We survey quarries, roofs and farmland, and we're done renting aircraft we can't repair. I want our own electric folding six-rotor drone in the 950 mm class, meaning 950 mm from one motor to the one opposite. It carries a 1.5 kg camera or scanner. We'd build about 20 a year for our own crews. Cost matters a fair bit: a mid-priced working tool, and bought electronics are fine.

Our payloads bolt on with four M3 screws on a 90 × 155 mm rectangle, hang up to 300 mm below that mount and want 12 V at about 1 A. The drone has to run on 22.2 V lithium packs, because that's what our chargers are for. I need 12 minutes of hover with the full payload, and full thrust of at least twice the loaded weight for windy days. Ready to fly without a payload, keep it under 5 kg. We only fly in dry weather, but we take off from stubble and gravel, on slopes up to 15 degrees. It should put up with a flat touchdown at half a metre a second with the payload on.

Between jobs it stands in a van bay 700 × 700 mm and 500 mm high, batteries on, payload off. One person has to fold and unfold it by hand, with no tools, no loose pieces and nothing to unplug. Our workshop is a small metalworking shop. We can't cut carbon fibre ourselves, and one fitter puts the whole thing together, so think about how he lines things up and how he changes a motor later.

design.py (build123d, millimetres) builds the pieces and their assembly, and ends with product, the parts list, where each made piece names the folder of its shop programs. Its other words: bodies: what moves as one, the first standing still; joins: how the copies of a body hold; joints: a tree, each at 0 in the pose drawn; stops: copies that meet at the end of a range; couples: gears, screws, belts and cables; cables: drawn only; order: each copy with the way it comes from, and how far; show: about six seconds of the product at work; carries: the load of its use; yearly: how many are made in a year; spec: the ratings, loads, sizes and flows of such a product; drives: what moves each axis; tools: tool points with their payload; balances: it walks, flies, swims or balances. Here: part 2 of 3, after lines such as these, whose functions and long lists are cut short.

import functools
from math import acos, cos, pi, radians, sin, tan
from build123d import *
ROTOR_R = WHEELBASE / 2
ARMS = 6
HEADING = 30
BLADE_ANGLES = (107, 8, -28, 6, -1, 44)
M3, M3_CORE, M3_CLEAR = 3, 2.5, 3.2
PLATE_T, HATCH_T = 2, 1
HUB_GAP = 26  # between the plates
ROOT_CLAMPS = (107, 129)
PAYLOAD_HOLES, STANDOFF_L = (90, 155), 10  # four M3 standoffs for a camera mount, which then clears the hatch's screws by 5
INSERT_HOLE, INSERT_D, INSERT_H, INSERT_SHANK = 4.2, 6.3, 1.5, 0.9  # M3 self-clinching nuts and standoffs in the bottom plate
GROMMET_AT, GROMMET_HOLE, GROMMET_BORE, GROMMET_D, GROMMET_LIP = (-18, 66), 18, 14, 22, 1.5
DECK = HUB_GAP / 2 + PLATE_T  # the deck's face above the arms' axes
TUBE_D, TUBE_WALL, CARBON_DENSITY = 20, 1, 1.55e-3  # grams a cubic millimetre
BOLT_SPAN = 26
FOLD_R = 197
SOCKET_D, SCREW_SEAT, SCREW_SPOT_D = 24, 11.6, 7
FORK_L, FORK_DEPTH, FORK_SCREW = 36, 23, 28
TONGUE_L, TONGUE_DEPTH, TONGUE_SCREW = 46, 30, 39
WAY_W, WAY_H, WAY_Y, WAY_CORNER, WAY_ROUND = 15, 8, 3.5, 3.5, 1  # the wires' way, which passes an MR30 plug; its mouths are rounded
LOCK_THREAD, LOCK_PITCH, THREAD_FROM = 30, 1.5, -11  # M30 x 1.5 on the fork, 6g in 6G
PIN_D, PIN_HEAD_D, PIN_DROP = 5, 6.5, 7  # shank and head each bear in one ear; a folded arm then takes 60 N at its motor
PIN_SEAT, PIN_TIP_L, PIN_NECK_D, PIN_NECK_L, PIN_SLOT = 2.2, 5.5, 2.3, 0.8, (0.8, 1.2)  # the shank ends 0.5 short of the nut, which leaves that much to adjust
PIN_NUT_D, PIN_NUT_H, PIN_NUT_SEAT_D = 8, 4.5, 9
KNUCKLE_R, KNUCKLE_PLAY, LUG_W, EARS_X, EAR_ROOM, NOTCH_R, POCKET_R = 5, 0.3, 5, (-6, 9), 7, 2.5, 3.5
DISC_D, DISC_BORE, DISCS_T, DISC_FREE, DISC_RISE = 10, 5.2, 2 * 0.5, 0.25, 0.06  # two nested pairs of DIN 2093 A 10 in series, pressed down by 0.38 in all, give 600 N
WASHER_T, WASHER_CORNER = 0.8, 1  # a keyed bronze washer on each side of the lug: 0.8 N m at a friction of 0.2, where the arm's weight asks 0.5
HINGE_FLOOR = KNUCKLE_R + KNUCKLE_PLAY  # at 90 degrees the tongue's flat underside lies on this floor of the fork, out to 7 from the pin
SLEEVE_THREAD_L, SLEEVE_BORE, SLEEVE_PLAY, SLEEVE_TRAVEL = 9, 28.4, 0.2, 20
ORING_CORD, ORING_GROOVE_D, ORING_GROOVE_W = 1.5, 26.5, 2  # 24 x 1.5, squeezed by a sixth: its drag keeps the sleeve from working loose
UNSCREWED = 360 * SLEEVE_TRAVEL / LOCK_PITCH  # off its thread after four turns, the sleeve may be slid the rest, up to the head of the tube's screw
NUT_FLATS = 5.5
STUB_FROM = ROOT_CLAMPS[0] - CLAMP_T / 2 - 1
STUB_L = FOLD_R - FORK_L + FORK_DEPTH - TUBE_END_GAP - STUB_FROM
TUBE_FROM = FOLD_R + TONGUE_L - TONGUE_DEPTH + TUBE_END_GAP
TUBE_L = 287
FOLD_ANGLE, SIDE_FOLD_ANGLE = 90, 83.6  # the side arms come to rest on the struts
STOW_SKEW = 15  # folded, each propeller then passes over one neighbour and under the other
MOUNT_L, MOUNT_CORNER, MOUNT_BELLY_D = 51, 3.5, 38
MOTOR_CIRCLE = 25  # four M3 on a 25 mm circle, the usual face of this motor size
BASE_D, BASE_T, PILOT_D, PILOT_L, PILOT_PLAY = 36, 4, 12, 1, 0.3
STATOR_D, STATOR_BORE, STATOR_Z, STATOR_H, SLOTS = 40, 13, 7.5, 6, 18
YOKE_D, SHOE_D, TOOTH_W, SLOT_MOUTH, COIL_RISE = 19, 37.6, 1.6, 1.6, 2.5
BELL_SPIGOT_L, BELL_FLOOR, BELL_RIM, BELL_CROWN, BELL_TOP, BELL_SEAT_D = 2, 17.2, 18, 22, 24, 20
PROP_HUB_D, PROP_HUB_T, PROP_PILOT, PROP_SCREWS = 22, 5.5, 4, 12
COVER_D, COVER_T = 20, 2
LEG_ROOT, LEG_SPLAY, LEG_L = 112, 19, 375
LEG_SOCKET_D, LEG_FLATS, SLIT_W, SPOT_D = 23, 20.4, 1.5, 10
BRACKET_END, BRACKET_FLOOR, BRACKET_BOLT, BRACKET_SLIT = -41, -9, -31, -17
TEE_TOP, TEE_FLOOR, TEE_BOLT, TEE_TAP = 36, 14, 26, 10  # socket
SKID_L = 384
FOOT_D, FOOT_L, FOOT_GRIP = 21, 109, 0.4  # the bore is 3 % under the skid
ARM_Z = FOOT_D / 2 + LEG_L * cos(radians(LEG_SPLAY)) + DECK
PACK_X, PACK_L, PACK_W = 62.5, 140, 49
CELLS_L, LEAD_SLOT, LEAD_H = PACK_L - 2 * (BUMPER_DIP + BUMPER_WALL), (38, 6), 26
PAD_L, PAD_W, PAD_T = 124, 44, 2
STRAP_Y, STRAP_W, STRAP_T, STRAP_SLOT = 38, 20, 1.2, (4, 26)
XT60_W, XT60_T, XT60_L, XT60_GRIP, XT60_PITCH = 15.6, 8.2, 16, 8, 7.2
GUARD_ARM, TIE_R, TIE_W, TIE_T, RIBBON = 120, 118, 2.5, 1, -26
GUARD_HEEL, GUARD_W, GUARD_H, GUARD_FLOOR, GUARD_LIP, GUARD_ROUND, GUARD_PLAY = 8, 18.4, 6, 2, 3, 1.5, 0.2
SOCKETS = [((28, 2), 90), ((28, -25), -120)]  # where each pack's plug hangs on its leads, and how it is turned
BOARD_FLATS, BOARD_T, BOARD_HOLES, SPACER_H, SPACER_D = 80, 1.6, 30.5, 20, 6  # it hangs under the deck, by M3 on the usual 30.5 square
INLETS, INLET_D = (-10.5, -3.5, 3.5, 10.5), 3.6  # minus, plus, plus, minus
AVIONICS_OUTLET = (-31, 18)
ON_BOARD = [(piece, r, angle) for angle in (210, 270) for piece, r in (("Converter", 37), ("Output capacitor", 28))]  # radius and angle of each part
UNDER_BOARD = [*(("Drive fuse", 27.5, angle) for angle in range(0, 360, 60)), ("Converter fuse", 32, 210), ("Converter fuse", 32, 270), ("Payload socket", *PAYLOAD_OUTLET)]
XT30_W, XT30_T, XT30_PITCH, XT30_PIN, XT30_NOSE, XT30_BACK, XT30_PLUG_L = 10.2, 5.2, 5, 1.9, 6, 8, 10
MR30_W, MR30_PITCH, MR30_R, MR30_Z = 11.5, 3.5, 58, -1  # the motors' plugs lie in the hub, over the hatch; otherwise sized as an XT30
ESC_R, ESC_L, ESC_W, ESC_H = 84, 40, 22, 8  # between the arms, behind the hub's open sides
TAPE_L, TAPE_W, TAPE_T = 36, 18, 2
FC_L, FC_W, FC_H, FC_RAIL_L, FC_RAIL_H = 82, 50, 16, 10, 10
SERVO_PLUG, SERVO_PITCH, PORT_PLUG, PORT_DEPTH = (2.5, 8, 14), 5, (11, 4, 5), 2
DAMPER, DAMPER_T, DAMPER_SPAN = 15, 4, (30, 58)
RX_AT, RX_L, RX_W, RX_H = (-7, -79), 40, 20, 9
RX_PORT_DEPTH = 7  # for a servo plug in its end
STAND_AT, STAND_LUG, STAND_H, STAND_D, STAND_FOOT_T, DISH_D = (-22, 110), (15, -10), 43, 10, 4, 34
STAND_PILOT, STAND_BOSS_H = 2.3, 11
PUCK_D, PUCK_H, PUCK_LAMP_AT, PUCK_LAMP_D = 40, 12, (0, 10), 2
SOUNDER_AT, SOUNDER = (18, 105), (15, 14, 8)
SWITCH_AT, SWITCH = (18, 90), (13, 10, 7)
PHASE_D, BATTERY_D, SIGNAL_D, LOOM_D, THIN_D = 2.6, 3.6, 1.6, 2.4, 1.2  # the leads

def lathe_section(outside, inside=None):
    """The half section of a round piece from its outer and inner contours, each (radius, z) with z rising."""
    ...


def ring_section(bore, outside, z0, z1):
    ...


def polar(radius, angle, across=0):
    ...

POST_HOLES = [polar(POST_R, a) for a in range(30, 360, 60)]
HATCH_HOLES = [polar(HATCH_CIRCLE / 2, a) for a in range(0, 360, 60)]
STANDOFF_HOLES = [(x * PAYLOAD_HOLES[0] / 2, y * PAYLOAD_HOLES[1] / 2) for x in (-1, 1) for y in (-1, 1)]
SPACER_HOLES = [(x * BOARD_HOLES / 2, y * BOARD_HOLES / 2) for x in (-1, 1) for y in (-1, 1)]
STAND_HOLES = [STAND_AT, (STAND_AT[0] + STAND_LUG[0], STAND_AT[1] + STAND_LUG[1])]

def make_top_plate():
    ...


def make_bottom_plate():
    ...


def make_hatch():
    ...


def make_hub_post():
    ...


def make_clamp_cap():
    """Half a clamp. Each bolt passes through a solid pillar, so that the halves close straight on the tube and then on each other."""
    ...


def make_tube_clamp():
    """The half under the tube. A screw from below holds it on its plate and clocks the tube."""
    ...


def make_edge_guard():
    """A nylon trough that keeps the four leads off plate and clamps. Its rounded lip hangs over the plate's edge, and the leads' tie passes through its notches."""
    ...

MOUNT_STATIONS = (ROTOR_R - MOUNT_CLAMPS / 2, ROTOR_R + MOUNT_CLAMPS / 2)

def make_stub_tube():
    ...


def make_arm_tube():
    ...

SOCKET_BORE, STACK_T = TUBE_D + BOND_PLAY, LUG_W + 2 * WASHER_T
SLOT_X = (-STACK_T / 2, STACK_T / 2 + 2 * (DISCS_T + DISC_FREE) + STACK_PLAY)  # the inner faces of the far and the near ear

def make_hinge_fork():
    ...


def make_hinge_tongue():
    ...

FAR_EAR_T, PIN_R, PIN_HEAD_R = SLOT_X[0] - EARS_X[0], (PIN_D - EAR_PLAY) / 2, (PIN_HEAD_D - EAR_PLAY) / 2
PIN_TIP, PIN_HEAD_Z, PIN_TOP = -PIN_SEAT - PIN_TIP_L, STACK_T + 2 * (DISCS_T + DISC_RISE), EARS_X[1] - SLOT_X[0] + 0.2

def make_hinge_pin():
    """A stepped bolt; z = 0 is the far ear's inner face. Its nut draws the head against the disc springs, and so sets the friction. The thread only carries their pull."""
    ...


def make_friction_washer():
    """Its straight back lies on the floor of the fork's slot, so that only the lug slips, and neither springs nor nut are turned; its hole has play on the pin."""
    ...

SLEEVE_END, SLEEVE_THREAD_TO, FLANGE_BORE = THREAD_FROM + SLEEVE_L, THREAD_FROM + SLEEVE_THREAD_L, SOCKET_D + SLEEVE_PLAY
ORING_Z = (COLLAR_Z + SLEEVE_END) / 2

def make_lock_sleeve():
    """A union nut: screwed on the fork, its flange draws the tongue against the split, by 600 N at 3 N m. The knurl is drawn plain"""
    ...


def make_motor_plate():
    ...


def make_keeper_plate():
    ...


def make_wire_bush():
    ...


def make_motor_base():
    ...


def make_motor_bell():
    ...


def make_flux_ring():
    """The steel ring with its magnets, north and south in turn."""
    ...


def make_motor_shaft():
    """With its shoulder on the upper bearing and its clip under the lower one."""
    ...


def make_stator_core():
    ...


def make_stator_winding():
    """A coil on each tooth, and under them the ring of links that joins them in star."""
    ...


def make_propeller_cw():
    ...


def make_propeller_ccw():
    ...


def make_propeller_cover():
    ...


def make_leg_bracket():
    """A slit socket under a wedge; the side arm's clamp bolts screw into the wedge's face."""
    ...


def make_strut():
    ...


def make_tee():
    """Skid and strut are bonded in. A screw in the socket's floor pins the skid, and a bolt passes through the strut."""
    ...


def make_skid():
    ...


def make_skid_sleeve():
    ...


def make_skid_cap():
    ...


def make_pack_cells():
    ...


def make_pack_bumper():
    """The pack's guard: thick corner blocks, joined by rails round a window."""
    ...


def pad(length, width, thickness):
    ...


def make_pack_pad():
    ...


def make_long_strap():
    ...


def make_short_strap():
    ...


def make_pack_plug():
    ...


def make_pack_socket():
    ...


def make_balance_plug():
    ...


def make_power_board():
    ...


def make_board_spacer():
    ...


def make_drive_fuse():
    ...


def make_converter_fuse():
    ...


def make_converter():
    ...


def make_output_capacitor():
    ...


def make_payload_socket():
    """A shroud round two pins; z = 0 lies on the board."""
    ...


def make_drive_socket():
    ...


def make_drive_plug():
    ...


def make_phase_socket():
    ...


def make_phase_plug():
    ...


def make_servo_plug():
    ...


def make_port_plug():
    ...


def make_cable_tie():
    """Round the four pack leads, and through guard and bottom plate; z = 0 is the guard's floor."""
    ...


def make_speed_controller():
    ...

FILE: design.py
def make_tape_pad():
    return pad(TAPE_L, TAPE_W, TAPE_T)


def make_damping_pad():
    return pad(DAMPER, DAMPER, DAMPER_T)


SERVO_PORTS = [((k - 2.5) * SERVO_PITCH, (FC_L - FC_RAIL_L) / 2) for k in range(ARMS)]
SIDE_PORTS = [(x, y) for y in range(16, -29, -11) for x in (-14, 14)]
POWER_PORT, SATELLITE_PORT, SWITCH_PORT, SOUNDER_PORT = USED_PORTS = (0, 25), SIDE_PORTS[0], SIDE_PORTS[1], SIDE_PORTS[3]


def make_flight_controller():
    with BuildPart() as case:
        with BuildSketch():
            RectangleRounded(FC_W, FC_L, 6)
        extrude(amount=FC_H)
        fillet(case.edges().group_by(Axis.Z)[-1], 2)
        with Locations((0, FC_L / 2, FC_RAIL_H)):  # the step over the servo rail
            Box(FC_W - 8, 2 * FC_RAIL_L, FC_H, align=(Align.CENTER, Align.CENTER, Align.MIN), mode=Mode.SUBTRACT)
        with Locations(*[(*at, FC_RAIL_H) for at in SERVO_PORTS]):
            Box(*SERVO_PLUG[:2], 2 * PORT_DEPTH, mode=Mode.SUBTRACT)
        with BuildSketch(Plane.XY.offset(FC_H)):  # sockets in two rows, and the status lamp
            with Locations(POWER_PORT, *SIDE_PORTS):
                Rectangle(*PORT_PLUG[:2])
            with Locations((0, 10)):
                Circle(3)
        extrude(amount=-PORT_DEPTH, mode=Mode.SUBTRACT)
    return case.part


RX_PORT = Pos(RX_L / 2 - RX_PORT_DEPTH, 0, RX_H / 2) * Rot(0, 90, 0)


def make_receiver():
    with BuildPart() as receiver:
        with BuildSketch():
            RectangleRounded(RX_L, RX_W, 2)
        extrude(amount=RX_H)
        fillet(receiver.edges().group_by(Axis.Z)[-1], 1)
        with BuildSketch(Plane.XY.offset(RX_H)):
            with Locations((-4, 0)):
                Rectangle(RX_L - 16, RX_W - 6)
            with Locations((RX_L / 2 - 5, 0)):
                Rectangle(4, RX_W - 6)
        extrude(amount=-1, mode=Mode.SUBTRACT)
        with Locations(RX_PORT):
            Box(*SERVO_PLUG, align=(Align.CENTER, Align.CENTER, Align.MIN), mode=Mode.SUBTRACT)
    return receiver.part


def make_antenna_stand():
    with BuildPart() as stand:
        with BuildSketch():
            SlotCenterPoint((STAND_LUG[0] / 2, STAND_LUG[1] / 2), STAND_LUG, STAND_D + 4)
        extrude(amount=STAND_FOOT_T)
        revolve(lathe_section([(STAND_D / 2, STAND_FOOT_T), (STAND_D / 2, STAND_H - 6), (DISH_D / 2, STAND_H - 1.5), (DISH_D / 2, STAND_H)]), Axis.Z)
        with Locations(STAND_LUG):
            Cylinder(STAND_D / 2, STAND_BOSS_H, align=(Align.CENTER, Align.CENTER, Align.MIN))
        with Locations(Rot(180, 0, 0), Pos(*STAND_LUG) * Rot(180, 0, 0)):
            Hole(STAND_PILOT / 2, STAND_BOSS_H - 2)
    return stand.part


def make_satellite_receiver():
    with BuildPart() as puck:
        Cylinder(PUCK_D / 2, PUCK_H, align=(Align.CENTER, Align.CENTER, Align.MIN))
        fillet(puck.edges().sort_by(Axis.Z)[-1], 5)
        revolve(ring_section(PUCK_D - 14, PUCK_D - 12, PUCK_H - 0.4, PUCK_H), Axis.Z, mode=Mode.SUBTRACT)
        with Locations((*PUCK_LAMP_AT, PUCK_H)):
            Hole(PUCK_LAMP_D / 2, 1)
    return puck.part


def make_sounder():
    with BuildPart() as sounder:
        with BuildSketch():
            RectangleRounded(*SOUNDER[:2], 2)
        extrude(amount=SOUNDER[2])
        with Locations((0, 0, SOUNDER[2])):
            Hole(1.2, 2)
    return sounder.part


def make_safety_switch():
    with BuildPart() as switch:
        with BuildSketch():
            RectangleRounded(*SWITCH[:2], 1.5)
        extrude(amount=SWITCH[2])
        with Locations((0, 0, SWITCH[2])):
            Cylinder(3, 4)
    return switch.part


def make_grommet():
    bore, hole, rim, top = GROMMET_BORE / 2, GROMMET_HOLE / 2, GROMMET_D / 2, PLATE_T + GROMMET_LIP
    with BuildPart() as grommet:
        revolve(lathe_section([(rim, -GROMMET_LIP), (rim, 0), (hole, 0), (hole, PLATE_T), (rim, PLATE_T), (rim, top)], [(bore, -GROMMET_LIP), (bore, top)]), Axis.Z)
    return grommet.part


# ======== Standard parts

@functools.cache
def make_button_screw(length):
    """ISO 7380, M3."""
    with BuildPart() as screw:
        with BuildSketch(Plane.XZ):
            with BuildLine():
                Polyline((1.15, 1.65), (0, 1.65), (0, -length), (1.15, -length), (M3 / 2, 0.35 - length), (M3 / 2, 0), (2.85, 0), (2.85, 0.25))
                ThreePointArc((2.85, 0.25), (2.15, 1.1), (1.15, 1.65))
            make_face()
        revolve(axis=Axis.Z)
        with BuildSketch(Plane.XY.offset(1.65)):
            RegularPolygon(1, 6, major_radius=False)
        extrude(amount=-1, mode=Mode.SUBTRACT)
    return screw.part


def make_stand_screw():
    """Pan-head screw for plastics, 2.9 x 9.5."""
    with BuildPart() as screw:
        revolve(lathe_section([(0.6, -9.5), (1.45, -8), (1.45, 0), (2.8, 0), (2.8, 1.4), (1.8, 2.2)]), Axis.Z)
    return screw.part


def make_lock_nut():
    """ISO 10511, M3."""
    with BuildPart() as nut:
        with BuildSketch():
            RegularPolygon(NUT_FLATS / 2, 6, major_radius=False)
        extrude(amount=2.4)
        revolve(lathe_section([(2.6, 2.4), (2.6, 3.4), (2.2, 4)]), Axis.Z)
        Hole(M3 / 2)
    return nut.part


def make_pin_nut():
    """A nylon-insert nut with a flange, M3."""
    flange = PIN_NUT_H - 4
    with BuildPart() as nut:
        revolve(ring_section(M3, PIN_NUT_D, 0, flange), Axis.Z)
        with Locations((0, 0, flange)):
            add(make_lock_nut())
    return nut.part


def make_clinch_nut():
    with BuildPart() as nut:
        revolve(lathe_section([(INSERT_HOLE / 2, -INSERT_SHANK), (INSERT_HOLE / 2, 0), (INSERT_D / 2, 0), (INSERT_D / 2, INSERT_H)]), Axis.Z)
        Hole(M3 / 2)
    return nut.part


def make_payload_standoff():
    with BuildPart() as standoff:
        revolve(ring_section(M3, INSERT_HOLE, 0, STANDOFF_L), Axis.Z)
    return standoff.part


def make_disc_spring():
    """A nested pair as fitted, its inner edge bearing at z = 0, drawn as one"""
    bore, rim = DISC_BORE / 2, DISC_D / 2
    with BuildPart() as disc:
        revolve(lathe_section([(rim, DISC_RISE), (rim, DISC_RISE + DISCS_T)], [(bore, 0), (bore, DISCS_T)]), Axis.Z)
    return disc.part


def make_sleeve_ring():
    with BuildPart() as ring:
        Torus((SOCKET_D + ORING_CORD) / 2, ORING_CORD / 2)
    return ring.part


# ======== Where the copies sit, what joins them, and the order in which they go together

CRAFT = Pos(0, 0, ARM_Z) * Rot(0, 0, HEADING)  # the middle of the hub
ON_DECK = CRAFT * Pos(0, 0, DECK)
OUTWARD = Plane.YZ.location  # a piece's z along the arm, and its y up
FLIP = Rot(180, 0, 0)
UP, DOWN, OUT, IN, LEFT, RIGHT = (0, 0, 1), (0, 0, -1), (1, 0, 0), (-1, 0, 0), (0, 1, 0), (0, -1, 0)
ARM_FRAMES = [CRAFT * Rot(0, 0, 360 / ARMS * k) for k in range(ARMS)]
SIDE_ARMS = (0, 3)
FOLDED = [SIDE_FOLD_ANGLE if k in SIDE_ARMS else FOLD_ANGLE for k in range(ARMS)]
places, bodies, joins, joints, stops, couples, drives, cables = {}, {"frame": []}, [], [], [], [], [], []


def point(frame, *xyz):
    return [round(v, 3) for v in (frame * Pos(*xyz)).position]


def way(frame, xyz):
    return [round(v, 5) for v in ((frame * Pos(*xyz)).position - frame.position).normalized()]


def copy(piece, place, body="frame"):
    places.setdefault(piece, []).append(place)
    bodies.setdefault(body, []).append(name := f"{piece}-{len(places[piece])}")
    return name


def join(kind, one, *others):
    joins.extend([one, other, kind] for other in others)


def put(copies, frame=None, side=None, travel=None):
    step = {"put": [copies] if isinstance(copies, str) else list(copies)}
    return step | ({"from": way(frame, side), "travel": travel} if side else {})


# Bolts have nylon-insert nuts. Screws in tapped holes and clinch nuts go in with medium thread locker, which is no join here
def cross_bolt(place):
    """A bolt through a strut and its socket, along z of `place`, and its lock nut; gives their two steps."""
    bolt = copy("Screw M3x25", place * Pos(0, 0, LEG_FLATS / 2))
    nut = copy("Lock nut", place * Pos(0, 0, -LEG_FLATS / 2) * FLIP * Rot(0, 0, 90))
    return [put(bolt, place, UP, 27), put(nut, place, DOWN, 12)]


def clamps_on(arm, stations, body):
    """Gives the lower halves and the caps; the bolts through both squeeze the tube between them."""
    clamps = [copy("Tube clamp", arm * Pos(r, 0, 0) * OUTWARD, body) for r in stations]
    caps = [copy("Clamp cap", arm * Pos(r, 0, 0) * FLIP * OUTWARD, body) for r in stations]
    return clamps, caps


def clocking_screws(arm, stations, body):
    """Each passes up through a plate, is tight in its clamp, and ends in a hole of the tube, flush with its bore."""
    return put([copy("Screw M3x6", arm * Pos(r, 0, -DECK) * FLIP, body) for r in stations], arm, DOWN, 10)


def clamp_bolts(arm, stations, body, nuts=True, black=()):
    seats = [(r, arm * Pos(r, side * BOLT_SPAN / 2, 0)) for r in stations for side in (-1, 1)]
    return ([copy("Black screw M3x35" if r in black else "Screw M3x35", seat * Pos(0, 0, DECK), body) for r, seat in seats],
            [copy("Lock nut", seat * Pos(0, 0, -DECK) * FLIP, body) for _, seat in seats if nuts])


def fit_motor(k):
    """The motor of arm k on its plate, and its propeller. Gives the steps of each."""
    n, fixed, turning = k + 1, f"arm {k + 1}", f"rotor {k + 1}"
    seat = ARM_FRAMES[k] * Pos(ROTOR_R, 0, DECK)
    spun = Pos(seat.position) * Rot(0, 0, BLADE_ANGLES[k])
    plate = copy("Motor plate", seat * Pos(0, 0, -PLATE_T), fixed)
    base, core, winding = (copy(piece, seat, fixed) for piece in ("Motor base", "Stator core", "Stator winding"))
    bell, ring, shaft = (copy(piece, spun, turning) for piece in ("Motor bell", "Flux ring", "Motor shaft"))
    screws = [copy("Screw M3x6", seat * Pos(*polar(MOTOR_CIRCLE / 2, a), -PLATE_T) * FLIP, fixed) for a in range(45, 360, 90)]
    prop = copy("Propeller CW" if k % 2 else "Propeller CCW", spun * Pos(0, 0, BELL_TOP), turning)  # three of each hand, so that the torques cancel
    cover = copy("Propeller cover", spun * Pos(0, 0, BELL_TOP + PROP_HUB_T), turning)
    prop_screws = [copy("Screw M3x12", spun * Pos(side * PROP_SCREWS / 2, 0, BELL_TOP + PROP_HUB_T + COVER_T), turning) for side in (-1, 1)]
    joints.append({"name": turning, "type": "hinge", "on": fixed, "moves": turning, "at": point(seat, 0, 0, 0), "axis": DOWN if k % 2 else UP})
    drives.append({"joint": turning, "by": [core, ring], "rated": 0.25, "peak": 0.4, "speed": 6180 * 6, "brake": False})  # 10 A lasting, 16 A for three minutes
    motor = {"group": f"motor {n}", "steps": [put(plate), put([base, core, winding, bell, ring, shaft], seat, UP, 10), put(screws, seat, DOWN, 10)]}
    return motor, [put(prop, seat, UP, 20), put(cover, seat, UP, 8), put(prop_screws, seat, UP, 15)]


def fit_arm(k):
    """Stub, fold, tube and motor mount of arm k, built aside and laid in its clamps on the bottom plate. Gives its steps, and those of its propeller."""
    n, arm, body = k + 1, ARM_FRAMES[k], f"arm {k + 1}"
    split_at = arm * Pos(FOLD_R, 0, 0)
    pivot = split_at * Pos(0, SLOT_X[0], -PIN_DROP) * Rot(-90, 0, 0)  # on the far ear, z along the pin
    stub, fork = copy("Stub tube", arm * Pos(STUB_FROM, 0, 0) * OUTWARD), copy("Hinge fork", split_at * OUTWARD)
    pin, pin_nut = copy("Hinge pin", pivot), copy("Pin nut", pivot * Pos(0, 0, -FAR_EAR_T) * FLIP)
    washers = [copy("Friction washer", pivot * Pos(0, 0, z)) for z in (0, STACK_T - WASHER_T)]
    springs = [copy("Disc spring", pivot * Pos(0, 0, STACK_T)), copy("Disc spring", pivot * Pos(0, 0, PIN_HEAD_Z) * FLIP)]
    tongue, sleeve = copy("Hinge tongue", split_at * OUTWARD, body), copy("Lock sleeve", split_at * OUTWARD, f"sleeve {n}")
    ring = copy("Sleeve ring", split_at * Pos(ORING_Z, 0, 0) * OUTWARD, f"sleeve {n}")
    outer = copy("Arm tube", arm * Pos(TUBE_FROM, 0, 0) * OUTWARD, body)
    stub_screw = copy("Screw M3x3", split_at * Pos(-FORK_SCREW, 0, SCREW_SEAT))
    tube_screw = copy("Screw M3x3", split_at * Pos(TONGUE_SCREW, 0, SCREW_SEAT), body)
    (root_clamps, root_caps), (mount_clamps, mount_caps) = clamps_on(arm, ROOT_CLAMPS, "frame"), clamps_on(arm, MOUNT_STATIONS, body)
    keeper = copy("Keeper plate", arm * Pos(ROTOR_R, 0, -DECK), body)
    bush = copy("Wire bush", arm * Pos(TUBE_FROM + TUBE_L, 0, 0) * OUTWARD, body)
    bolts, nuts = clamp_bolts(arm, MOUNT_STATIONS, body)
    join("glue", fork, stub)
    join("glue", outer, tongue, bush)
    joints.append({"name": f"fold {n}", "type": "hinge", "on": "frame", "moves": body, "at": point(split_at, 0, 0, -PIN_DROP), "axis": way(arm, LEFT),
                   "range": [0, FOLDED[k]], "after": {f"lock {n}.turn": UNSCREWED, f"rotor {n}": stowed(k)}, "holds_by": [washers[1], tongue]})
    joints.append({"name": f"lock {n}", "type": "turn-slide", "on": body, "moves": f"sleeve {n}", "at": point(split_at, 0, 0, 0), "axis": way(arm, OUT),
                   "range": {"slide": [0, SLEEVE_TRAVEL], "turn": [0, UNSCREWED]}, "holds_by": [ring, tongue]})
    couples.append({"follows": f"lock {n}.slide", "drive": f"lock {n}.turn", "ratio": LOCK_PITCH / 360, "between": [sleeve, fork]})  # it rides on the tongue and screws on the fork
    stops.append({"joint": f"fold {n}", "at": 0, "between": [tongue, fork]})
    stops.append({"joint": f"lock {n}.slide", "at": 0, "between": [sleeve, tongue]})
    stops.append({"joint": f"fold {n}", "at": FOLDED[k], "between": [keeper, f"Strut-{SIDE_ARMS.index(k) + 1}"] if k in SIDE_ARMS else [tongue, fork]})
    motor, prop = fit_motor(k)
    lock = {"group": f"lock {n}", "steps": [put(sleeve), put(ring, arm, OUT, 6)]}
    cradle = {"group": f"cradle {n}", "steps": [put(keeper), put(mount_clamps, arm, UP, 10), clocking_screws(arm, MOUNT_STATIONS[:1], body)]}
    steps = [put(fork), put(tongue, arm, OUT, 15), put(washers, arm, DOWN, 15), *(put(spring, arm, DOWN, 15) for spring in springs),
             put(pin, arm, LEFT, 25), put(pin_nut, arm, RIGHT, 12), put(f"@lock {n}", arm, OUT, 60),
             put(stub, arm, IN, 30), put(outer, arm, OUT, 35), put([stub_screw, tube_screw], arm, UP, 8), put(bush, arm, OUT, 10),
             put(f"@cradle {n}", arm, DOWN, 15), put(mount_caps, arm, UP, 15), put(f"@motor {n}", arm, UP, 20), put(bolts, arm, UP, 40), put(nuts, arm, DOWN, 10)]
    return [motor, lock, cradle, {"group": f"arm {n}", "steps": steps}, put(root_clamps, arm, UP, 20), clocking_screws(arm, ROOT_CLAMPS, "frame"),
            put(f"@arm {n}", arm, UP, 40), put(root_caps, arm, UP, 20)], prop


def stowed(k):
    """How far rotor k turns to lay its propeller across the arm, for folding."""
    turn = (HEADING + 360 / ARMS * k + 90 + STOW_SKEW - BLADE_ANGLES[k]) * (-1 if k % 2 else 1)
    return turn % 180


def fit_leg(k):
    """The leg under side arm k. Gives the step that brings its bracket, and those of the rest."""
    root = ARM_FRAMES[k] * Pos(LEG_ROOT, 0, -DECK) * Rot(0, -LEG_SPLAY, 0)
    foot = root * Pos(0, 0, -LEG_L)
    bracket, tee, strut = copy("Leg bracket", root), copy("Tee", foot), copy("Strut", foot * Pos(0, 0, TEE_FLOOR))
    ends = [foot * Rot(side * 90, 0, 0) * Pos(0, 0, SKID_L / 2) for side in (-1, 1)]
    skid = copy("Skid", ends[0] * Pos(0, 0, -SKID_L))
    join("clamp", strut, bracket)
    join("glue", tee, skid, strut)
    steps = [put(tee), put(skid, foot, LEFT, SKID_L / 2 + 20), put(copy("Screw M3x10", foot * Pos(0, 0, TEE_FLOOR)), foot, UP, 35), put(strut, foot, UP, 30),
             *cross_bolt(foot * Pos(0, 0, TEE_BOLT) * Rot(0, 90, 0))]
    for end in ends:
        sleeve, cap = copy("Skid sleeve", end * Pos(0, 0, -FOOT_L)), copy("Skid cap", end)
        join("glue", skid, cap)
        join("press", skid, sleeve)
        steps += [put(sleeve, end, UP, FOOT_L + 5), put(cap, end, UP, 15)]
    return put(bracket, CRAFT, DOWN, 20), [{"group": f"leg {k + 1}", "steps": steps}, put(f"@leg {k + 1}", root, DOWN, 40),
                                           *cross_bolt(root * Pos(0, 0, BRACKET_BOLT) * Rot(90, 0, 0))]


FLOOR = -HUB_GAP / 2  # the bottom plate's inner face, from the arms' axes
GUARD = CRAFT * Rot(0, 0, GUARD_ARM) * Pos(TIE_R, RIBBON, FLOOR)
BOARD_TOP = HUB_GAP / 2 - SPACER_H
OUTLET_Z = BOARD_TOP + XT30_T / 2
ESC_FRAMES = [arm * Rot(0, 0, -30) * Pos(ESC_R, 0, 0) * Rot(0, 0, -90) for arm in ARM_FRAMES]  # x points away from the arm that it drives, y outward


def fit_floor():
    """The bottom plate with its nuts, standoffs and posts, the edge guard and the six speed controllers."""
    plate = copy("Bottom plate", CRAFT * Pos(0, 0, -DECK))
    inserts = [*(copy("Clinch nut", CRAFT * Pos(*at, FLOOR)) for at in HATCH_HOLES),
               *(copy("Payload standoff", CRAFT * Pos(*at, FLOOR) * FLIP) for at in STANDOFF_HOLES)]
    posts = [copy("Hub post", CRAFT * Pos(*at, FLOOR)) for at in POST_HOLES]
    post_screws = [copy("Black screw M3x8", CRAFT * Pos(*at, -DECK) * FLIP) for at in POST_HOLES]
    pads = [copy("Tape pad", seat * Pos(0, 0, FLOOR)) for seat in ESC_FRAMES]
    controllers = [copy("Speed controller", seat * Pos(0, 0, FLOOR + TAPE_T)) for seat in ESC_FRAMES]
    guard = copy("Edge guard", GUARD)
    join("glue", plate, guard)
    join("press", plate, *inserts)
    for tape, controller in zip(pads, controllers):
        join("glue", tape, plate, controller)
    return [put(plate), put(inserts, CRAFT, UP, 12), put(posts, CRAFT, UP, 10), put(post_screws, CRAFT, DOWN, 12),
            put(guard, CRAFT, UP, 10), put(pads, CRAFT, UP, 10), put(controllers, CRAFT, UP, 15)]


OUTLETS = [arm * Pos(BOARD_FLATS / 2, 0, OUTLET_Z) * OUTWARD for arm in ARM_FRAMES]


def fit_board():
    """The distribution board with its sockets, and the steps that hang it under the top plate."""
    board = copy("Power board", CRAFT * Pos(0, 0, BOARD_TOP - BOARD_T))
    sockets = [copy("Drive socket", outlet) for outlet in OUTLETS]
    upper = [copy(piece, CRAFT * Rot(0, 0, angle) * Pos(r, 0, BOARD_TOP)) for piece, r, angle in ON_BOARD]
    lower = [copy(piece, CRAFT * Rot(0, 0, angle) * Pos(r, 0, BOARD_TOP - BOARD_T) * FLIP) for piece, r, angle in UNDER_BOARD]
    spacers = [copy("Board spacer", CRAFT * Pos(*at, BOARD_TOP)) for at in SPACER_HOLES]
    screws = [copy("Screw M3x28", ON_DECK * Pos(*at)) for at in SPACER_HOLES]
    nuts = [copy("Lock nut", CRAFT * Pos(*at, BOARD_TOP - BOARD_T) * FLIP) for at in SPACER_HOLES]
    join("solder", board, *sockets, *upper, *lower)
    return ({"group": "board", "steps": [put(board), put(sockets, CRAFT, UP, 10), put(upper, CRAFT, UP, 10), put(lower, CRAFT, DOWN, 10)]},
            [put(screws, CRAFT, UP, 30), put(spacers, CRAFT, DOWN, 28), put("@board", CRAFT, DOWN, 15), put(nuts, CRAFT, DOWN, 10)])


def fit_hatch():
    """With the hub closed, each drive's two plugs are mated through the opening below; no lead is fast to the hatch."""
    steps = []
    for n, (arm, outlet, esc) in enumerate(zip(ARM_FRAMES, OUTLETS, ESC_FRAMES), 1):
        pair = esc * Pos(0, MR30_R - ESC_R, MR30_Z) * Rot(0, 0, 180) * OUTWARD
        supply, socket, plug = copy("Drive plug", outlet), copy("Phase socket", pair), copy("Phase plug", pair)
        join("press", f"Drive socket-{n}", supply)  # held by the grip of its contacts
        join("press", socket, plug)  # likewise
        steps += [put(supply) | {"path": [[8 * v for v in way(arm, OUT)], [0, 0, -30]]},
                  put(socket, CRAFT, DOWN, 30), put(plug) | {"path": [[8 * v for v in way(pair, UP)], [0, 0, -30]]}]
    hatch = copy("Hatch", CRAFT * Pos(0, 0, -DECK - HATCH_T))
    screws = [copy("Screw M3x6", CRAFT * Pos(*at, -DECK - HATCH_T) * FLIP) for at in HATCH_HOLES]
    tie = copy("Cable tie", GUARD * Pos(0, 0, GUARD_FLOOR))
    join("tie", tie, "Bottom plate-1")
    return [*steps, {"put": [tie], "in_place": "threaded"}, put(hatch, CRAFT, DOWN, 15), put(screws, CRAFT, DOWN, 10)]


def fit_deck():
    """The top plate with its grommet, antenna stand and board; then what is stuck on it once it is bolted down."""
    plate, stand = copy("Top plate", ON_DECK * Pos(0, 0, -PLATE_T)), copy("Antenna stand", ON_DECK * Pos(*STAND_AT))
    grommet = copy("Grommet", ON_DECK * Pos(*GROMMET_AT, -PLATE_T))
    screws = [copy("Stand screw", ON_DECK * Pos(*at, -PLATE_T) * FLIP) for at in STAND_HOLES]
    post_screws = [copy("Black screw M3x8", ON_DECK * Pos(*at)) for at in POST_HOLES]
    dampers = [copy("Damping pad", ON_DECK * Pos(x * DAMPER_SPAN[0] / 2, y * DAMPER_SPAN[1] / 2)) for x in (-1, 1) for y in (-1, 1)]
    controller = copy("Flight controller", ON_DECK * Pos(0, 0, DAMPER_T))
    tape, receiver = copy("Tape pad", ON_DECK * Pos(*RX_AT)), copy("Receiver", ON_DECK * Pos(*RX_AT, TAPE_T))
    puck = copy("Satellite receiver", ON_DECK * Pos(*STAND_AT, STAND_H))
    sounder, switch = copy("Sounder", ON_DECK * Pos(*SOUNDER_AT)), copy("Safety switch", ON_DECK * Pos(*SWITCH_AT))
    plugs = [*(copy("Servo plug", ON_DECK * Pos(*at, DAMPER_T + FC_RAIL_H - PORT_DEPTH)) for at in SERVO_PORTS),
             *(copy("Port plug", ON_DECK * Pos(*at, DAMPER_T + FC_H - PORT_DEPTH)) for at in USED_PORTS)]
    radio_plug = copy("Servo plug", ON_DECK * Pos(*RX_AT, TAPE_T) * RX_PORT)
    join("press", controller, *plugs)  # held by their contacts and latches
    join("press", receiver, radio_plug)  # likewise
    join("glue", plate, *dampers, tape, sounder, switch)  # the pads and the small units are self-adhesive
    join("glue", controller, *dampers)
    join("glue", tape, receiver)
    join("glue", stand, puck)
    board, hanging = fit_board()
    closing = [board, {"group": "deck", "steps": [put(plate), put(grommet, CRAFT, UP, 10), put(stand, CRAFT, UP, 10), put(screws, CRAFT, DOWN, 12), *hanging]},
               put("@deck", CRAFT, UP, 40), put(post_screws, CRAFT, UP, 12)]
    return closing, [put([*dampers, tape, sounder, switch], CRAFT, UP, 15), put([controller, receiver, puck], CRAFT, UP, 25),
                     put(plugs, CRAFT, UP, 20), put(radio_plug, CRAFT, OUT, 12)]


PLUG_Z = XT60_L + GUARD_FLOOR  # the packs' plugs stand beside the hub, below the compass
PACK_PLUGS = [GUARD * Pos(*at, PLUG_Z - FLOOR) * Rot(0, 0, turn) for at, turn in SOCKETS]
BALANCE_PLUGS = [ON_DECK * Pos(-84, 130, 14) * Rot(0, 0, 80), ON_DECK * Pos(79, 130, 14) * Rot(0, 0, 55)]


def fit_pack(k):
    seat = ON_DECK * Pos((-PACK_X, PACK_X)[k], 0, 0)
    grip = copy("Pack pad", seat)
    cells, bumper = copy("Pack cells", seat * Pos(0, 0, PAD_T)), copy("Pack bumper", seat * Pos(0, 0, PAD_T))
    straps = [copy(("Long strap", "Short strap")[k], seat * Pos(0, y, 0)) for y in (-STRAP_Y, STRAP_Y)]
    socket, plug = copy("Pack socket", PACK_PLUGS[k]), copy("Pack plug", PACK_PLUGS[k])
    join("glue", grip, "Top plate-1")
    join("press", socket, plug)  # held by the grip of its contacts
    for band in straps:
        join("tie", band, bumper, "Top plate-1")  # drawn tight through its buckle and closed by hook and loop
    return [put(grip, CRAFT, UP, 10), put([cells, bumper], CRAFT, UP, 60), {"put": straps, "in_place": "threaded"},
            put(socket, CRAFT, UP, 40), put(plug, CRAFT, UP, 15), put(copy("Balance plug", BALANCE_PLUGS[k]), CRAFT, UP, 20)]


order, bolting, standing, propellers = fit_floor(), [], [], []
for k, arm in enumerate(ARM_FRAMES):
    arm_steps, prop_steps = fit_arm(k)
    bolts, nuts = clamp_bolts(arm, ROOT_CLAMPS, "frame", nuts=k not in SIDE_ARMS, black=() if k in SIDE_ARMS else ROOT_CLAMPS[:1])
    order += arm_steps
    if k in SIDE_ARMS:
        bracket_step, leg_steps = fit_leg(k)
        bolting += [bracket_step, put(bolts, arm, UP, 40)]
        standing += leg_steps
    else:
        bolting += [put(bolts, arm, UP, 40), put(nuts, arm, DOWN, 10)]
    propellers += prop_steps
closing, avionics = fit_deck()
order += [*closing, *bolting, *standing, *fit_hatch(), *avionics, *propellers, *fit_pack(1), *fit_pack(0)]


# ======== Cables

def cable(d, colour, frame, corners, body=lambda p: "frame", widest=40):
    """A lead along straight runs from corner to corner, each corner rounded as widely as its two runs allow."""
    corners = [Vector(*c) for c in corners]
    runs = [b - a for a, b in zip(corners, corners[1:])]
    ways = [run.normalized() for run in runs]
    halves = [0, *(tan(acos(min(1, a.dot(b))) / 2) for a, b in zip(ways, ways[1:])), 0]
    through = [(corners[0], ways[0])]
    for i in range(1, len(runs)):
        radius = min(runs[i - 1].length / (halves[i - 1] + halves[i] + 1e-9), runs[i].length / (halves[i] + halves[i + 1] + 1e-9), widest)
        reach = radius * halves[i]
        through += [(corners[i] - ways[i - 1] * reach, ways[i - 1]), (corners[i] + ways[i] * reach, ways[i])]
    through.append((corners[-1], ways[-1]))
    through = [(p, w) for (p, w), (q, _) in zip(through, through[1:]) if (q - p).length > 0.5] + through[-1:]
    cables.append({"d": d, "finish": f"{colour} rubber", "through": [[body(p), point(frame, *p), way(frame, w)] for p, w in through]})


# Rails:  22.2 V, 96 A at full throttle: two packs in parallel, XT60 plugs, thin-wall 12 AWG, distribution board. From the sockets to the board the leads touch no metal.
#         5 V, 2 A: the board's first converter, to the flight controller, which feeds the radios, switch and sounder.
#         12 V, 1.5 A: its second converter, to a socket for a payload. Each converter has a polymer output capacitor, 220 uF and 30 milliohms.
# Fuses:  30 A at each drive's outlet and 3 A before each converter. There is no main fuse, since it would stop all six rotors at once.
#         The flight controller reads the packs' voltage and lands before they are flat; they are charged off the craft through their balance leads.
#         The packs are a matched pair, plugged in equally charged. At the compass the fields of their two pairs of leads are opposed, and cancel to under 0.1 uT an ampere.
# Motors 1 to 6 (16 A peak): speed controllers 1 to 6 (40 A), fed by XT30 plugs. Each motor's three thin-wall 16 AWG leads run in one length to an MR30 plug in the hub;
#         that plug, 11.5 x 5.2, is drawn through bush (13.5), tubes (18) and fold (15 x 8) with its leads on, when the motor is fitted or changed.
# Speed controllers: outputs 1 to 6 of the flight controller, by signal leads through the deck's grommet.
# Satellite receiver with compass, sounder: one lead each to their port on the flight controller. Radio receiver: three wires.
# Safety switch: its own port; it takes the signal from all six outputs. The motors have no brakes and no encoders.
# A lead of several cores is drawn as one; the small plugs at the board and at the far end of the radio receiver's lead, and the braid round the arms' wires, are left out
ESC_TOP, FC_Z = FLOOR + TAPE_T + ESC_H, DECK + DAMPER_T
ESC_Z, BATTERY_Z, SIGNAL_Z, TIED_Z = ESC_TOP - ESC_H / 2, 4, 8, FLOOR + GUARD_FLOOR + BATTERY_D / 2  # the levels at which the leads run
PORT_Z, SERVO_Z = FC_Z + FC_H - PORT_DEPTH + PORT_PLUG[2], FC_Z + FC_RAIL_H - PORT_DEPTH + SERVO_PLUG[2]
LOOM_Z, WAY_Z = PORT_Z + 8, WAY_Y - WAY_H / 2 + PHASE_D / 2 + 0.5
WAVE_FROM, WAVE_L, WAVES = 250, 22, 8  # the wires lie in waves in the arm tube: 19 mm of slack, of which the fold takes 13


def within(frame, other, *xyz):
    """A point of the other frame, as seen from this one."""
    return tuple((frame.inverse() * other * Pos(*xyz)).position)

for k, arm in enumerate(ARM_FRAMES):
    on_arm = lambda p, n=k + 1: f"arm {n}" if p.X > FOLD_R else "frame"
    loop, esc = ROTOR_R + MOUNT_L / 2 + 9, ESC_FRAMES[k]
    for pole in (-1, 0, 1):
        pin, y = pole * MR30_PITCH, pole * (PHASE_D + 0.2)
        pair_y, turn = MR30_R - ESC_R - pin, ESC_L / 2 + 3 * PHASE_D + MR30_PITCH + pin
        cable(PHASE_D, "black", esc, [(ESC_L / 2, pin, ESC_Z), (turn, pin, ESC_Z + 3), (turn, pair_y, MR30_Z), (XT30_PLUG_L, pair_y, MR30_Z)])
        start = within(arm, esc, -XT30_PLUG_L, pair_y, MR30_Z)
        waves = [(WAVE_FROM + (i + 0.5) * WAVE_L, y, (-1) ** i * WAVE_L / 2) for i in range(WAVES)]
        cable(PHASE_D, "black", arm, [start, (start[0] + (y - start[1]) * tan(radians(30)), y, MR30_Z), (STUB_FROM, y, 0), (FOLD_R - KNUCKLE_R, y, WAY_Z), (FOLD_R + KNUCKLE_R, y, WAY_Z),
                                      (WAVE_FROM, y, 0), *waves, (WAVE_FROM + WAVES * WAVE_L, y, 0), (loop, y, 0), (loop, y, DECK + 2), (ROTOR_R + BASE_D / 2, y, DECK + 2),
                                      (ROTOR_R + MOTOR_CIRCLE / 2, y, DECK + STATOR_Z - COIL_RISE)], on_arm)
    for y, colour in ((-XT30_PITCH / 2, "red"), (XT30_PITCH / 2, "black")):  # this bow gives the plug its stroke
        end = within(arm, esc, -ESC_L / 2, y, ESC_Z)
        cable(PHASE_D, colour, arm, [(BOARD_FLATS / 2 + XT30_PLUG_L, y, OUTLET_Z), (end[0] + (y - end[1]) * tan(radians(30)), y, OUTLET_Z), end])
    hole = [at + off for at, off in zip(GROMMET_AT, polar(4, 30 + 60 * k))]
    pad_at = within(CRAFT, esc, 8 - ESC_L / 2, ESC_W / 2 - 3, 0)[:2]
    cable(SIGNAL_D, ("black", "grey")[k % 2], CRAFT, [(*SERVO_PORTS[k], SERVO_Z), (*SERVO_PORTS[k], SERVO_Z + 6), (*hole, SERVO_Z + 6), (*hole, SIGNAL_Z),
                                                     (*pad_at, SIGNAL_Z), (*pad_at, ESC_TOP)], widest=5)

LEAD_Z, ARCH_Z = DECK + PAD_T + LEAD_H, PLUG_Z + XT60_GRIP + 12
PACK_LEADS = [(12 - PACK_X, [(-48, 76, LEAD_Z), (-41, 97, ARCH_Z), (-45, 118, ARCH_Z)], 1.5),  # where each pair leaves its pack, its way, and its turns
              (PACK_X + 14, [(79, 84, LEAD_Z), (70, 111, LEAD_Z), (34, 119, ARCH_Z), (4, 120, ARCH_Z), (-22, 131, ARCH_Z)], 3.5)]


def twisted(way_out, turns, side):
    """The corners of one lead of a pair that is twisted along this way, so that little of its field reaches the compass; it ends on that side."""
    line, count = Edge.make_spline([Vector(*p) for p in way_out]), round(4 * turns)
    stations = [(line @ (i / count), line % (i / count), 90 * (i - count)) for i in range(count + 1)]
    return [at + ahead.cross(Vector(UP)).normalized().rotate(Axis((0, 0, 0), ahead), angle) * (side * 0.7 * BATTERY_D) for at, ahead, angle in stations]


LEAD_RUNS = (12, 12, 21, 18)  # how far each of the four leads runs straight on from the tie
for i, (x, colour, side) in enumerate(zip(INLETS, ("black", "red", "red", "black"), (-1, 1, -1, 1))):
    along = lambda r, z, y=RIBBON + (1.5 - i) * BATTERY_D: within(CRAFT, ARM_FRAMES[2], r, y, z)
    pin = within(CRAFT, PACK_PLUGS[i // 2], XT60_PITCH / 2 * (1 if colour == "black" else -1), 0, 0)[:2]  # minus lies at the cut corners
    cable(BATTERY_D, colour, CRAFT, [(x, 0, BOARD_TOP), (x, 0, BATTERY_Z), along(50, BATTERY_Z), along(TIE_R - 28, BATTERY_Z), along(TIE_R - 9, TIED_Z),
                                     along(TIE_R + LEAD_RUNS[i], TIED_Z), (*pin, TIED_Z), (*pin, PLUG_Z - XT60_L)], widest=12)
    pack_x, way_out, turns = PACK_LEADS[i // 2]
    twist = twisted(way_out, turns, side)
    cable(BATTERY_D, colour, CRAFT, [(pack_x + twist[0].X - way_out[0][0], CELLS_L / 2, LEAD_Z), *twist, (*pin, ARCH_Z), (*pin, PLUG_Z + XT60_GRIP)])
for plug, x in zip(BALANCE_PLUGS, (-PACK_X - 14, PACK_X - 14)):
    cable(SIGNAL_D, "red", CRAFT, [(x, CELLS_L / 2, LEAD_Z), (x, 85, LEAD_Z), within(CRAFT, plug, -22, 0, 0), within(CRAFT, plug, -4, 0, 0)])

cable(LOOM_D, "red", CRAFT, [(*AVIONICS_OUTLET, BOARD_TOP), (*AVIONICS_OUTLET, SIGNAL_Z - 1), (*GROMMET_AT, SIGNAL_Z - 1), (*GROMMET_AT, LOOM_Z + 4), (*POWER_PORT, LOOM_Z + 4),
                             (*POWER_PORT, PORT_Z)], widest=8)
puck_z = DECK + STAND_H + 4
cable(LOOM_D, "black", CRAFT, [(STAND_AT[0], STAND_AT[1] - PUCK_D / 2, puck_z), (STAND_AT[0], 80, puck_z), (-24, 60, LOOM_Z), (*SATELLITE_PORT, LOOM_Z), (*SATELLITE_PORT, PORT_Z)])
cable(THIN_D, "red", CRAFT, [(SWITCH_AT[0], SWITCH_AT[1] - SWITCH[1] / 2, FC_Z), (SWITCH_AT[0], 72, FC_Z), (17, 52, LOOM_Z), (*SWITCH_PORT, LOOM_Z), (*SWITCH_PORT, PORT_Z)])
cable(THIN_D, "orange", CRAFT, [(SOUNDER_AT[0] + SOUNDER[0] / 2, SOUNDER_AT[1], FC_Z), (31, SOUNDER_AT[1], FC_Z), (31, 72, FC_Z), (22, 50, LOOM_Z), (*SOUNDER_PORT, LOOM_Z),
                                (*SOUNDER_PORT, PORT_Z)])
rx_z, rx_plug = DECK + TAPE_T + RX_H / 2, RX_AT[0] + RX_L / 2 - RX_PORT_DEPTH + SERVO_PLUG[2]
for i, colour in enumerate(("yellow", "white", "red")):
    cable(THIN_D, colour, CRAFT, [(2 - 2 * i, -FC_L / 2, FC_Z + 5), (2 - 2 * i, -56 - i, FC_Z + 5), (32, -73 - 2 * i, rx_z + 3), (72 - 4 * i, -73 - 2 * i, rx_z + 3),
                                  (72 - 4 * i, -88 + i, rx_z), (40, -88 + i, rx_z - 2), (rx_plug + 8, RX_AT[1] - 2 + 2 * i, rx_z), (rx_plug, RX_AT[1] - 2 + 2 * i, rx_z)])
for y, aerial in ((3, [(-37, -76, rx_z), (-63, -105, rx_z), (-81, -116, rx_z), (-115, -134, rx_z), (-138, -162, rx_z)]),
                  (-4, [(-37, -83, rx_z), (-52, -121, rx_z), (-71, -141, DECK)])):
    cable(THIN_D, "grey", CRAFT, [(RX_AT[0] - RX_L / 2, RX_AT[1] + y, rx_z), *aerial])

if __name__ == "__main__":
    top_plate, bottom_plate, hub_post, tube_clamp = make_top_plate(), make_bottom_plate(), make_hub_post(), make_tube_clamp()
    stub_tube, arm_tube, wire_bush, hinge_pin = make_stub_tube(), make_arm_tube(), make_wire_bush(), make_hinge_pin()
    hinge_fork, hinge_tongue, lock_sleeve = make_hinge_fork(), make_hinge_tongue(), make_lock_sleeve()
    motor_plate, keeper_plate, motor_base, motor_bell = make_motor_plate(), make_keeper_plate(), make_motor_base(), make_motor_bell()
    flux_ring, motor_shaft, stator_core, stator_winding = make_flux_ring(), make_motor_shaft(), make_stator_core(), make_stator_winding()
    disc_spring, friction_washer, sleeve_ring = make_disc_spring(), make_friction_washer(), make_sleeve_ring()
    propeller_cw, propeller_ccw, propeller_cover = make_propeller_cw(), make_propeller_ccw(), make_propeller_cover()
    leg_bracket, strut, tee, skid, skid_sleeve, skid_cap = make_leg_bracket(), make_strut(), make_tee(), make_skid(), make_skid_sleeve(), make_skid_cap()
    pack_cells, pack_bumper, pack_pad = make_pack_cells(), make_pack_bumper(), make_pack_pad()
    long_strap, short_strap = make_long_strap(), make_short_strap()
    pack_plug, pack_socket, balance_plug = make_pack_plug(), make_pack_socket(), make_balance_plug()
    power_board, board_spacer, drive_socket, drive_plug = make_power_board(), make_board_spacer(), make_drive_socket(), make_drive_plug()
    drive_fuse, converter_fuse, converter = make_drive_fuse(), make_converter_fuse(), make_converter()
    output_capacitor, payload_socket = make_output_capacitor(), make_payload_socket()
    speed_controller, tape_pad, damping_pad = make_speed_controller(), make_tape_pad(), make_damping_pad()
    flight_controller, receiver, antenna_stand = make_flight_controller(), make_receiver(), make_antenna_stand()
    satellite_receiver, sounder, safety_switch, grommet = make_satellite_receiver(), make_sounder(), make_safety_switch(), make_grommet()
    phase_socket, phase_plug, servo_plug, port_plug = make_phase_socket(), make_phase_plug(), make_servo_plug(), make_port_plug()
    hatch, cable_tie, stand_screw, lock_nut = make_hatch(), make_cable_tie(), make_stand_screw(), make_lock_nut()
    clinch_nut, payload_standoff = make_clinch_nut(), make_payload_standoff()
    clamp_cap, pin_nut, edge_guard = make_clamp_cap(), make_pin_nut(), make_edge_guard()
    assembly = Compound(children=[
        *[p * bottom_plate for p in places["Bottom plate"]],  # Bottom plate
        *[p * top_plate for p in places["Top plate"]],  # Top plate
        *[p * hatch for p in places["Hatch"]],  # Hatch
        *[p * hub_post for p in places["Hub post"]],  # Hub post
        *[p * tube_clamp for p in places["Tube clamp"]],  # Tube clamp
        *[p * clamp_cap for p in places["Clamp cap"]],  # Clamp cap
        *[p * stub_tube for p in places["Stub tube"]],  # Stub tube
        *[p * hinge_fork for p in places["Hinge fork"]],  # Hinge fork
        *[p * hinge_pin for p in places["Hinge pin"]],  # Hinge pin
        *[p * pin_nut for p in places["Pin nut"]],  # Pin nut
        *[p * disc_spring for p in places["Disc spring"]],  # Disc spring
        *[p * friction_washer for p in places["Friction washer"]],  # Friction washer
        *[p * hinge_tongue for p in places["Hinge tongue"]],  # Hinge tongue
        *[p * lock_sleeve for p in places["Lock sleeve"]],  # Lock sleeve
        *[p * sleeve_ring for p in places["Sleeve ring"]],  # Sleeve ring
        *[p * arm_tube for p in places["Arm tube"]],  # Arm tube
        *[p * wire_bush for p in places["Wire bush"]],  # Wire bush
        *[p * motor_plate for p in places["Motor plate"]],  # Motor plate
        *[p * keeper_plate for p in places["Keeper plate"]],  # Keeper plate
        *[p * motor_base for p in places["Motor base"]],  # Motor base
        *[p * stator_core for p in places["Stator core"]],  # Stator core
        *[p * stator_winding for p in places["Stator winding"]],  # Stator winding
        *[p * motor_bell for p in places["Motor bell"]],  # Motor bell
        *[p * flux_ring for p in places["Flux ring"]],  # Flux ring
        *[p * motor_shaft for p in places["Motor shaft"]],  # Motor shaft
        *[p * propeller_cw for p in places["Propeller CW"]],  # Propeller CW
        *[p * propeller_ccw for p in places["Propeller CCW"]],  # Propeller CCW
        *[p * propeller_cover for p in places["Propeller cover"]],  # Propeller cover
        *[p * leg_bracket for p in places["Leg bracket"]],  # Leg bracket
        *[p * strut for p in places["Strut"]],  # Strut
        *[p * tee for p in places["Tee"]],  # Tee
        *[p * skid for p in places["Skid"]],  # Skid
        *[p * skid_sleeve for p in places["Skid sleeve"]],  # Skid sleeve
        *[p * skid_cap for p in places["Skid cap"]],  # Skid cap
        *[p * pack_pad for p in places["Pack pad"]],  # Pack pad
        *[p * pack_cells for p in places["Pack cells"]],  # Pack cells
        *[p * pack_bumper for p in places["Pack bumper"]],  # Pack bumper
        *[p * long_strap for p in places["Long strap"]],  # Long strap
        *[p * short_strap for p in places["Short strap"]],  # Short strap
        *[p * pack_plug for p in places["Pack plug"]],  # Pack plug
        *[p * pack_socket for p in places["Pack socket"]],  # Pack socket
        *[p * edge_guard for p in places["Edge guard"]],  # Edge guard
        *[p * balance_plug for p in places["Balance plug"]],  # Balance plug
        *[p * power_board for p in places["Power board"]],  # Power board
        *[p * board_spacer for p in places["Board spacer"]],  # Board spacer
        *[p * drive_fuse for p in places["Drive fuse"]],  # Drive fuse
        *[p * converter_fuse for p in places["Converter fuse"]],  # Converter fuse
        *[p * converter for p in places["Converter"]],  # Converter
        *[p * output_capacitor for p in places["Output capacitor"]],  # Output capacitor
        *[p * payload_socket for p in places["Payload socket"]],  # Payload socket
        *[p * drive_socket for p in places["Drive socket"]],  # Drive socket
        *[p * drive_plug for p in places["Drive plug"]],  # Drive plug
        *[p * phase_socket for p in places["Phase socket"]],  # Phase socket
        *[p * phase_plug for p in places["Phase plug"]],  # Phase plug
        *[p * servo_plug for p in places["Servo plug"]],  # Servo plug
        *[p * port_plug for p in places["Port plug"]],  # Port plug
        *[p * cable_tie for p in places["Cable tie"]],  # Cable tie
        *[p * speed_controller for p in places["Speed controller"]],  # Speed controller
        *[p * tape_pad for p in places["Tape pad"]],  # Tape pad
        *[p * damping_pad for p in places["Damping pad"]],  # Damping pad
        *[p * flight_controller for p in places["Flight controller"]],  # Flight controller
        *[p * receiver for p in places["Receiver"]],  # Receiver
        *[p * antenna_stand for p in places["Antenna stand"]],  # Antenna stand
        *[p * satellite_receiver for p in places["Satellite receiver"]],  # Satellite receiver
        *[p * sounder for p in places["Sounder"]],  # Sounder
        *[p * safety_switch for p in places["Safety switch"]],  # Safety switch
        *[p * grommet for p in places["Grommet"]],  # Grommet
        *[p * clinch_nut for p in places["Clinch nut"]],  # Clinch nut
        *[p * payload_standoff for p in places["Payload standoff"]],  # Payload standoff
        *[p * stand_screw for p in places["Stand screw"]],  # Stand screw
        *[p * make_button_screw(3) for p in places["Screw M3x3"]],  # Screw M3x3
        *[p * make_button_screw(6) for p in places["Screw M3x6"]],  # Screw M3x6
        *[p * make_button_screw(8) for p in places["Black screw M3x8"]],  # Black screw M3x8
        *[p * make_button_screw(10) for p in places["Screw M3x10"]],  # Screw M3x10
        *[p * make_button_screw(12) for p in places["Screw M3x12"]],  # Screw M3x12
        *[p * make_button_screw(25) for p in places["Screw M3x25"]],  # Screw M3x25
        *[p * make_button_screw(28) for p in places["Screw M3x28"]],  # Screw M3x28
        *[p * make_button_screw(35) for p in places["Screw M3x35"]],  # Screw M3x35
        *[p * make_button_screw(35) for p in places["Black screw M3x35"]],  # Black screw M3x35
        *[p * lock_nut for p in places["Lock nut"]],  # Lock nut
    ])


def made(name, material, finish, **more):
    return {name: {"folder": name.lower().replace(" ", "_"), "material": material, "finish": finish, **more}}


def bought(name, what, finish=None, **more):
    return {name: {"bought": what, **({"finish": finish} if finish else {}), **more}}


def carbon_tube(name, length):
    what = f"carbon-fibre tube {TUBE_D} x {TUBE_D - 2 * TUBE_WALL}, rolled from 3K twill, one ply in four at 45 degrees, ground, 55 GPa lengthwise and 10 in shear; its supplier cuts it to {length:g} and drills it"
    return bought(name, what, "#26272b plastic", material="carbon fibre", grams=round(CARBON_DENSITY * pi * (TUBE_D - TUBE_WALL) * TUBE_WALL * length))


def tapped(at, z0, z1):
    return {"male": False, "d": M3, "pitch": 0.5, "from": [*at, z0], "to": [*at, z1]}


ALU, HARD_ALU = "aluminium 6061-T6", "aluminium 7075-T6"
ANODISED, DECK_FINISH = "#26272b anodised", "#38342f anodised"
MOTOR = "brushless outrunner motor 4006, 380 rpm/V, 18 slots, 24 poles, 22.2 V 16 A 380 W, balanced, 68 g"
PACK = "lithium polymer battery pack 6S 22.2 V 4000 mAh 35C, with guard and balance lead"
SPIN, NUMBERS = 360 * 8, range(1, ARMS + 1)
PAYLOAD_KG = 1.5
THRUST = 22  # newtons of one rotor at full throttle

product = {
    "name": "Folding 950 mm",
    "yearly": 20,
    "pieces": {
        **made("Bottom plate", ALU, DECK_FINISH), **made("Top plate", ALU, DECK_FINISH), **made("Hatch", ALU, DECK_FINISH),
        **made("Motor plate", ALU, ANODISED), **made("Keeper plate", ALU, ANODISED),
        **made("Hub post", ALU, ANODISED), **made("Tube clamp", HARD_ALU, ANODISED), **made("Clamp cap", HARD_ALU, ANODISED),
        **carbon_tube("Stub tube", STUB_L), **carbon_tube("Arm tube", TUBE_L), **made("Strut", HARD_ALU, "#48484c anodised"), **made("Skid", HARD_ALU, ANODISED),
        **made("Hinge fork", HARD_ALU, ANODISED, threads=[{"male": True, "d": LOCK_THREAD, "pitch": LOCK_PITCH, "from": [0, 0, -HINGE_FLOOR], "to": [0, 0, THREAD_FROM]}]),
        **made("Hinge tongue", HARD_ALU, ANODISED),
        **made("Hinge pin", "alloy steel 42CrMo4", "nickel", threads=[{"male": True, "d": M3, "pitch": 0.5, "from": [0, 0, -PIN_SEAT - PIN_NECK_L], "to": [0, 0, PIN_TIP]}]),
        **made("Friction washer", "phosphor bronze", "bronze"),
        **made("Lock sleeve", ALU, ANODISED, threads=[{"male": False, "d": LOCK_THREAD, "pitch": LOCK_PITCH, "from": [0, 0, THREAD_FROM], "to": [0, 0, SLEEVE_THREAD_TO]}]),
        **made("Propeller cover", ALU, ANODISED), **made("Leg bracket", ALU, ANODISED), **made("Tee", ALU, ANODISED),
        **made("Skid sleeve", "rubber EPDM", "black rubber"), **made("Skid cap", "PA12", "black plastic"), **made("Wire bush", "PA12", "black plastic"),
        **made("Pack pad", "rubber EPDM", "black rubber"), **made("Tape pad", "foam", "black foam"), **made("Damping pad", "foam", "black foam"),
        **made("Antenna stand", "PA12", "#c8501e plastic"), **made("Edge guard", "PA12", "black plastic"), **made("Power board", "FR4", "green plastic"),
        **bought("Motor base", MOTOR, ANODISED, material="aluminium", grams=11, threads=[tapped(polar(MOTOR_CIRCLE / 2, a), 0, BASE_T) for a in range(45, 360, 90)]),
        **bought("Stator core", MOTOR, "dark grey paint", material="electrical steel", grams=20),
        **bought("Stator winding", MOTOR, "copper", material="copper", grams=12),
        **bought("Motor bell", MOTOR, "aluminium", material="aluminium", grams=8, threads=[tapped((side * PROP_SCREWS / 2, 0), BELL_TOP, BELL_FLOOR) for side in (-1, 1)]),
        **bought("Flux ring", MOTOR, "black paint", material="steel", grams=14), **bought("Motor shaft", MOTOR, "stainless steel", material="stainless steel 420", grams=3),
        **bought("Disc spring", "nested pair of stainless disc springs DIN 2093 A 10, each 10 x 5.2 x 0.5, free height 0.75, 300 N", "stainless steel", material="stainless spring steel 301", grams=0.45, flexible=True),
